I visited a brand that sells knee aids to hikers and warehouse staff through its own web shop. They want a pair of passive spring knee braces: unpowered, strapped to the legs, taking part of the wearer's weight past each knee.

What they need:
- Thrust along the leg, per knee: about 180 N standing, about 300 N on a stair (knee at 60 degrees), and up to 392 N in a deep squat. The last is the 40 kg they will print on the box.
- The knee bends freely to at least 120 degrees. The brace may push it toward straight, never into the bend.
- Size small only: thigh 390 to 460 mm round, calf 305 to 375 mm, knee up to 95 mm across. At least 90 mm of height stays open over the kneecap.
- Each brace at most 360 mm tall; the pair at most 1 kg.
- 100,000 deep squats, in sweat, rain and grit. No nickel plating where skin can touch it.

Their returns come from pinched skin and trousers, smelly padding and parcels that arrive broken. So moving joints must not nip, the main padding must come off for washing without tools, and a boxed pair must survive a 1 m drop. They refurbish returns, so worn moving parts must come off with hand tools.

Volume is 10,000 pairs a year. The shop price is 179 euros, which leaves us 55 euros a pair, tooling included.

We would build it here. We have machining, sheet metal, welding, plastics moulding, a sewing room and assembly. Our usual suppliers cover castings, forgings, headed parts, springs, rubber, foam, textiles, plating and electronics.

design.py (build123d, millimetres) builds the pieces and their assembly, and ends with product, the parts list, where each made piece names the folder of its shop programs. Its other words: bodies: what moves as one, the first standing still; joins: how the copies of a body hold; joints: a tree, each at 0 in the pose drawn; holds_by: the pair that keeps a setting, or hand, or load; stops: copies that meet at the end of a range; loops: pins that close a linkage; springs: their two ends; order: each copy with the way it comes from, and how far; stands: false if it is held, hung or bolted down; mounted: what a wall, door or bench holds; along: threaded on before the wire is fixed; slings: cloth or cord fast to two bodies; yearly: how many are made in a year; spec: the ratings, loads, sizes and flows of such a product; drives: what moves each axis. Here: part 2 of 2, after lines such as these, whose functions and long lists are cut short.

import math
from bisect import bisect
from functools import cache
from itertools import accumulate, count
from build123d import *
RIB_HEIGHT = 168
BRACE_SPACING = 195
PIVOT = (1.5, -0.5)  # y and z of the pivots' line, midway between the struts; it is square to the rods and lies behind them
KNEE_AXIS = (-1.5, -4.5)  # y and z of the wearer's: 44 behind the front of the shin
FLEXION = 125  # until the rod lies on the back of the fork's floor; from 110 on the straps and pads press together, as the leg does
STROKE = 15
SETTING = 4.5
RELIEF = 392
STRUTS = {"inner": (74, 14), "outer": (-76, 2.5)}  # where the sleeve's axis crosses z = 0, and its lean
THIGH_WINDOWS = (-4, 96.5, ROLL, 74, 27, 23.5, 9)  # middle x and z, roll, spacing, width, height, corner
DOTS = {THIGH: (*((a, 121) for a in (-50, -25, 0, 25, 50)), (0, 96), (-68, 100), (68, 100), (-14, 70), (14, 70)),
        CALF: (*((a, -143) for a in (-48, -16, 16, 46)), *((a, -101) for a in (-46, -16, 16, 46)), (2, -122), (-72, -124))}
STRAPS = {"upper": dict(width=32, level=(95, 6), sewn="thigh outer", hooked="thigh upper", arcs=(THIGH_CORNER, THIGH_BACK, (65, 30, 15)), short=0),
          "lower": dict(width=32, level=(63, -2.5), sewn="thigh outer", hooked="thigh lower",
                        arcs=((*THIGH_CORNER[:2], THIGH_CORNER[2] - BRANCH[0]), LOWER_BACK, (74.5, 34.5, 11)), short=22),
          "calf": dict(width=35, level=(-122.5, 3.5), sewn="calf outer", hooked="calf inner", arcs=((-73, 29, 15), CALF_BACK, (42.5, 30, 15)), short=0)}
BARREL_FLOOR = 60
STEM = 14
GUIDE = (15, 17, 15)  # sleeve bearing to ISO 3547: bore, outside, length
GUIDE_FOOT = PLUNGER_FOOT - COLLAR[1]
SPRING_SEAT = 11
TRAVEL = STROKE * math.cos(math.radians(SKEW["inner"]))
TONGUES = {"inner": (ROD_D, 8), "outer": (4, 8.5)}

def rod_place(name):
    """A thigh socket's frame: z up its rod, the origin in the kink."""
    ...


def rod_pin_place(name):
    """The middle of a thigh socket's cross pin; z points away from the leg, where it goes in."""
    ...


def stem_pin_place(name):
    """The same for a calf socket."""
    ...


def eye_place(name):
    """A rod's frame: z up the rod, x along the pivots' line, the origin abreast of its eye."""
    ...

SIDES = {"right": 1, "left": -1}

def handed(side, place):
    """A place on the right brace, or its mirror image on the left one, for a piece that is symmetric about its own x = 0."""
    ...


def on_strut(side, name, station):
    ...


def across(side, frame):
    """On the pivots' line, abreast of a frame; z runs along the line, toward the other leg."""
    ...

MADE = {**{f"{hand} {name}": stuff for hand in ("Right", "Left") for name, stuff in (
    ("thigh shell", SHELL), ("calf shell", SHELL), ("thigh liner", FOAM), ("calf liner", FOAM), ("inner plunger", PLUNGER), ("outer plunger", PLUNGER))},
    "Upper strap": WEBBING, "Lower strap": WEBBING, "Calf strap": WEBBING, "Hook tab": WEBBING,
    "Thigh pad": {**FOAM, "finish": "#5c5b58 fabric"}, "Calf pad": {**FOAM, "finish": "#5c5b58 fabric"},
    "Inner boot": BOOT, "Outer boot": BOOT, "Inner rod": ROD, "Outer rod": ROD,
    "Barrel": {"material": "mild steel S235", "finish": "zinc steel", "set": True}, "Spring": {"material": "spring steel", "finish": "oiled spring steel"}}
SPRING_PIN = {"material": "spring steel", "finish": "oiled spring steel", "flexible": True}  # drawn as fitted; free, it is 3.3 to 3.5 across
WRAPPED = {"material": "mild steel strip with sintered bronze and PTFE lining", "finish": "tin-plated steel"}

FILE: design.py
BOUGHT = {"Rod pin": {"bought": "slotted spring pin ISO 8752 3 x 12, heavy duty, 6.32 kN", **SPRING_PIN, "grams": 0.39},
          "Stem pin": {"bought": "slotted spring pin ISO 8752 3 x 16, heavy duty, 6.32 kN", **SPRING_PIN, "grams": 0.53},
          "Pivot pin": {"bought": "needle roller 4 x 13.8, hardened and ground, ISO 3096", "material": "hardened steel, 60 HRC", "finish": "ground steel", "grams": 1.35},
          "Eye bush": {"bought": "wrapped composite bush 4 x 5.5 x 4", **WRAPPED, "grams": 0.34},
          "Long eye bush": {"bought": "wrapped composite bush 4 x 5.5 x 6, ISO 3547", **WRAPPED, "grams": 0.51},
          "Guide bush": {"bought": "polymer sleeve bearing 15 x 17 x 15, ISO 3547", "material": "acetal (POM)", "finish": "white plastic", "grams": 1.1},
          "Buffer": {"bought": "ORING 14x1.5"},
          "Liner dot": {"bought": "self-adhesive moulded hook coin, 22 mm", "material": "fabric", "finish": "#7d807c fabric", "grams": 0.2}}

product = {"name": "Passive spring knee booster, pair", "yearly": 10000, "stands": False,
           "mounted": ["Right calf shell-1", "Left calf shell-1"],
           "spec": {"grams": 840,
                    "loads": [{"on": f"{hand.title()} thigh shell-1", "newtons": RELIEF, "way": [0, 0, -1],  # along the leg's axis
                               "at": [-side * BRACE_SPACING / 2, KNEE_AXIS[0], RIB_HEIGHT + THIGH_WINDOWS[1]]} for hand, side in SIDES.items()]},
           "pieces": {**{name: {"folder": name.lower().replace(" ", "_"), **stuff} for name, stuff in MADE.items()}, **BOUGHT},
           "bodies": {"calves": []}, "joins": [], "joints": [], "loops": [], "stops": [], "springs": [], "slings": [], "order": [],
           "drives": []}  # unpowered: the wearer's knee presses the springs, and they push back


def point(place):
    return [round(v, 3) for v in place.position]


def way(place):
    """The direction of a place's z."""
    return [round(v, 5) for v in place.z_axis.direction]


def put(copies, direction=None, travel=0, **how):
    step = {"put": [copies] if isinstance(copies, str) else copies, **how}
    return {**step, "from": direction, "travel": travel} if direction else step


dot_numbers = count(1)
for number, (hand, side) in enumerate(SIDES.items(), 1):
    thigh_shell, calf_shell, thigh_liner, calf_liner = (f"{hand.title()} {name}-1" for name in ("thigh shell", "calf shell", "thigh liner", "calf liner"))
    upper, lower, calf = (f"{name.title()} strap-{number}" for name in STRAPS)
    tabs = [f"Hook tab-{3 * number - k}" for k in (2, 1, 0)]
    thigh_dots, calf_dots = ([f"Liner dot-{next(dot_numbers)}" for _ in places] for places in DOTS.values())
    pads = [f"Thigh pad-{number}", f"Calf pad-{number}"]
    thigh, knee = f"{hand} thigh", f"{hand} knee"
    product["bodies"][thigh] = [thigh_shell, thigh_liner, upper, lower, *tabs[:2], pads[0], *thigh_dots]
    rod_pins = []
    product["order"].append(put(calf_shell, [0, 0, 1], 20))
    for k, name in enumerate(STRUTS, 2 * number - 1):
        rod_pin_, stem_pin_, pivot_pin_, guide_, spring_, buffer_, tube = (
            f"{piece}-{k}" for piece in ("Rod pin", "Stem pin", "Pivot pin", "Guide bush", "Spring", "Buffer", "Barrel"))
        eye_bush_ = f"{'Long eye bush' if name == 'inner' else 'Eye bush'}-{number}"
        rod_, boot_ = (f"{name.title()} {piece}-{number}" for piece in ("rod", "boot"))
        plunger_, slider, stroke = f"{hand.title()} {name} plunger-1", f"{hand} {name} plunger", f"{hand} {name} stroke"
        up, eye = way(on_strut(side, name, 0)), across(side, rod_place(name))
        bend = [-side * v for v in way(eye)]
        product["bodies"][thigh] += [rod_, rod_pin_, eye_bush_]
        product["bodies"][slider] = [plunger_, pivot_pin_, spring_]
        product["joints"].append({"name": stroke, "type": "slide", "on": "calves", "moves": slider, "at": point(on_strut(side, name, GUIDE_FOOT - GUIDE[2] / 2)),
                                  "axis": [-v for v in up], "range": [0, STROKE]})
        product["stops"] += [{"joint": stroke, "at": 0, "between": [plunger_, guide_]}, {"joint": stroke, "at": STROKE, "between": [plunger_, buffer_]}]
        if name == "inner":
            product["joints"].append({"name": knee, "type": "hinge", "on": slider, "moves": thigh, "at": point(eye), "axis": bend, "range": [0, FLEXION],
                                      "holds_by": "load"})  # it swings with the wearer's knee
            product["stops"] += [{"joint": knee, "at": angle, "between": [rod_, plunger_]} for angle in (0, FLEXION)]
        else:  # the outer eye turns on its pin and slides along it: seen from the front, it runs in a slot
            product["loops"].append({"between": [slider, thigh], "type": "slot", "at": point(eye), "axis": [0, 1, 0], "along": bend})
        product["springs"].append({"copy": spring_, "from": [slider, point(on_strut(side, name, SPRING_SEAT))], "to": ["calves", point(on_strut(side, name, BARREL_FLOOR))]})
        product["joins"] += [[buffer_, tube, "press"], [guide_, tube, "press"], [tube, guide_, "stake"], [eye_bush_, rod_, "press"], [pivot_pin_, plunger_, "press"], [boot_, tube, "snap"],
                             [stem_pin_, tube, "press"], [stem_pin_, calf_shell, "press"], [rod_pin_, rod_, "press"], [rod_pin_, thigh_shell, "press"]]
        product["slings"].append([boot_, "calves", thigh])
        product["order"] += [  # the barrel is greased, filled and rolled shut aside, and the fork greased and pinned; the finished strut slips into its socket by hand
            {"group": f"{hand} {name} rod", "steps": [put(rod_), put(eye_bush_, way(eye), TONGUES[name][0] + 2)]},
            {"group": f"{hand} {name} strut", "steps": [put(tube), put(buffer_, up, 40), put(spring_, up, 40), put(plunger_, up, 36), put(guide_, up, 55),
                                                        put(f"@{hand} {name} rod", way(handed(side, eye_place(name))), 15), put(pivot_pin_, way(eye), 16)]},
            put(f"@{hand} {name} strut", up, STEM + 3), put(stem_pin_, way(handed(side, stem_pin_place(name))), 19), put(boot_, up, 135)]
        rod_pins.append(put(rod_pin_, way(handed(side, rod_pin_place(name))), 15))
    product["order"] += [put(thigh_shell, way(handed(side, rod_place("inner"))), 40), *rod_pins, put(thigh_dots + calf_dots, [0, 1, 0], 80), put([thigh_liner, calf_liner], [0, 1, 0], 90),
                         *(put(s, in_place="threaded") for s in (upper, lower, calf)), put(pads, [0, -1, 0], 20), put(tabs, [0, 0, 1], 35)]
    for dots, shell_, liner_ in ((thigh_dots, thigh_shell, thigh_liner), (calf_dots, calf_shell, calf_liner)):
        product["joins"] += [[d, shell_, "glue"] for d in dots]
        product["joins"] += [[d, liner_, "glue"] for d in dots]  # hooked into the liner's facing, which peels off for washing
    product["joins"] += [[t, s, "sew"] for t, s in zip(tabs, (upper, lower, calf))]  # the tab's hooks hold the strap's setting on its looped face
    product["joins"] += [[lower, upper, "sew"], [pads[0], lower, "glue"], [pads[1], calf, "glue"]]
    product["joins"] += [[upper, thigh_shell, "sew"], [calf, calf_shell, "sew"]]  # each is looped round its bar and sewn to itself


def worn(hand, angle, setting=SETTING):
    """A brace on a knee that is bent so far: its pivots swing down round the knee's axis, and press the struts."""
    behind, above = (p - k for p, k in zip(PIVOT, KNEE_AXIS))
    pressed = setting + behind * math.sin(math.radians(angle)) + above * (1 - math.cos(math.radians(angle)))
    return {f"{hand} knee": angle, f"{hand} inner stroke": round(pressed * STROKE / TRAVEL, 1)}


STEP, STANCE, SQUAT = 60, 15, 108
product["show"] = [*({"move": {**worn("right", right), **worn("left", left)}, "seconds": seconds}
                     for right, left, seconds in ((0, 0, 0.5), (STEP, STANCE, 0.7), (0, 0, 0.6), (STANCE, STEP, 0.7), (0, 0, 0.6), (SQUAT, SQUAT, 1.3), (0, 0, 1.3))),
                   {"move": {**worn("right", 0, 0), **worn("left", 0, 0)}, "seconds": 0.4}]
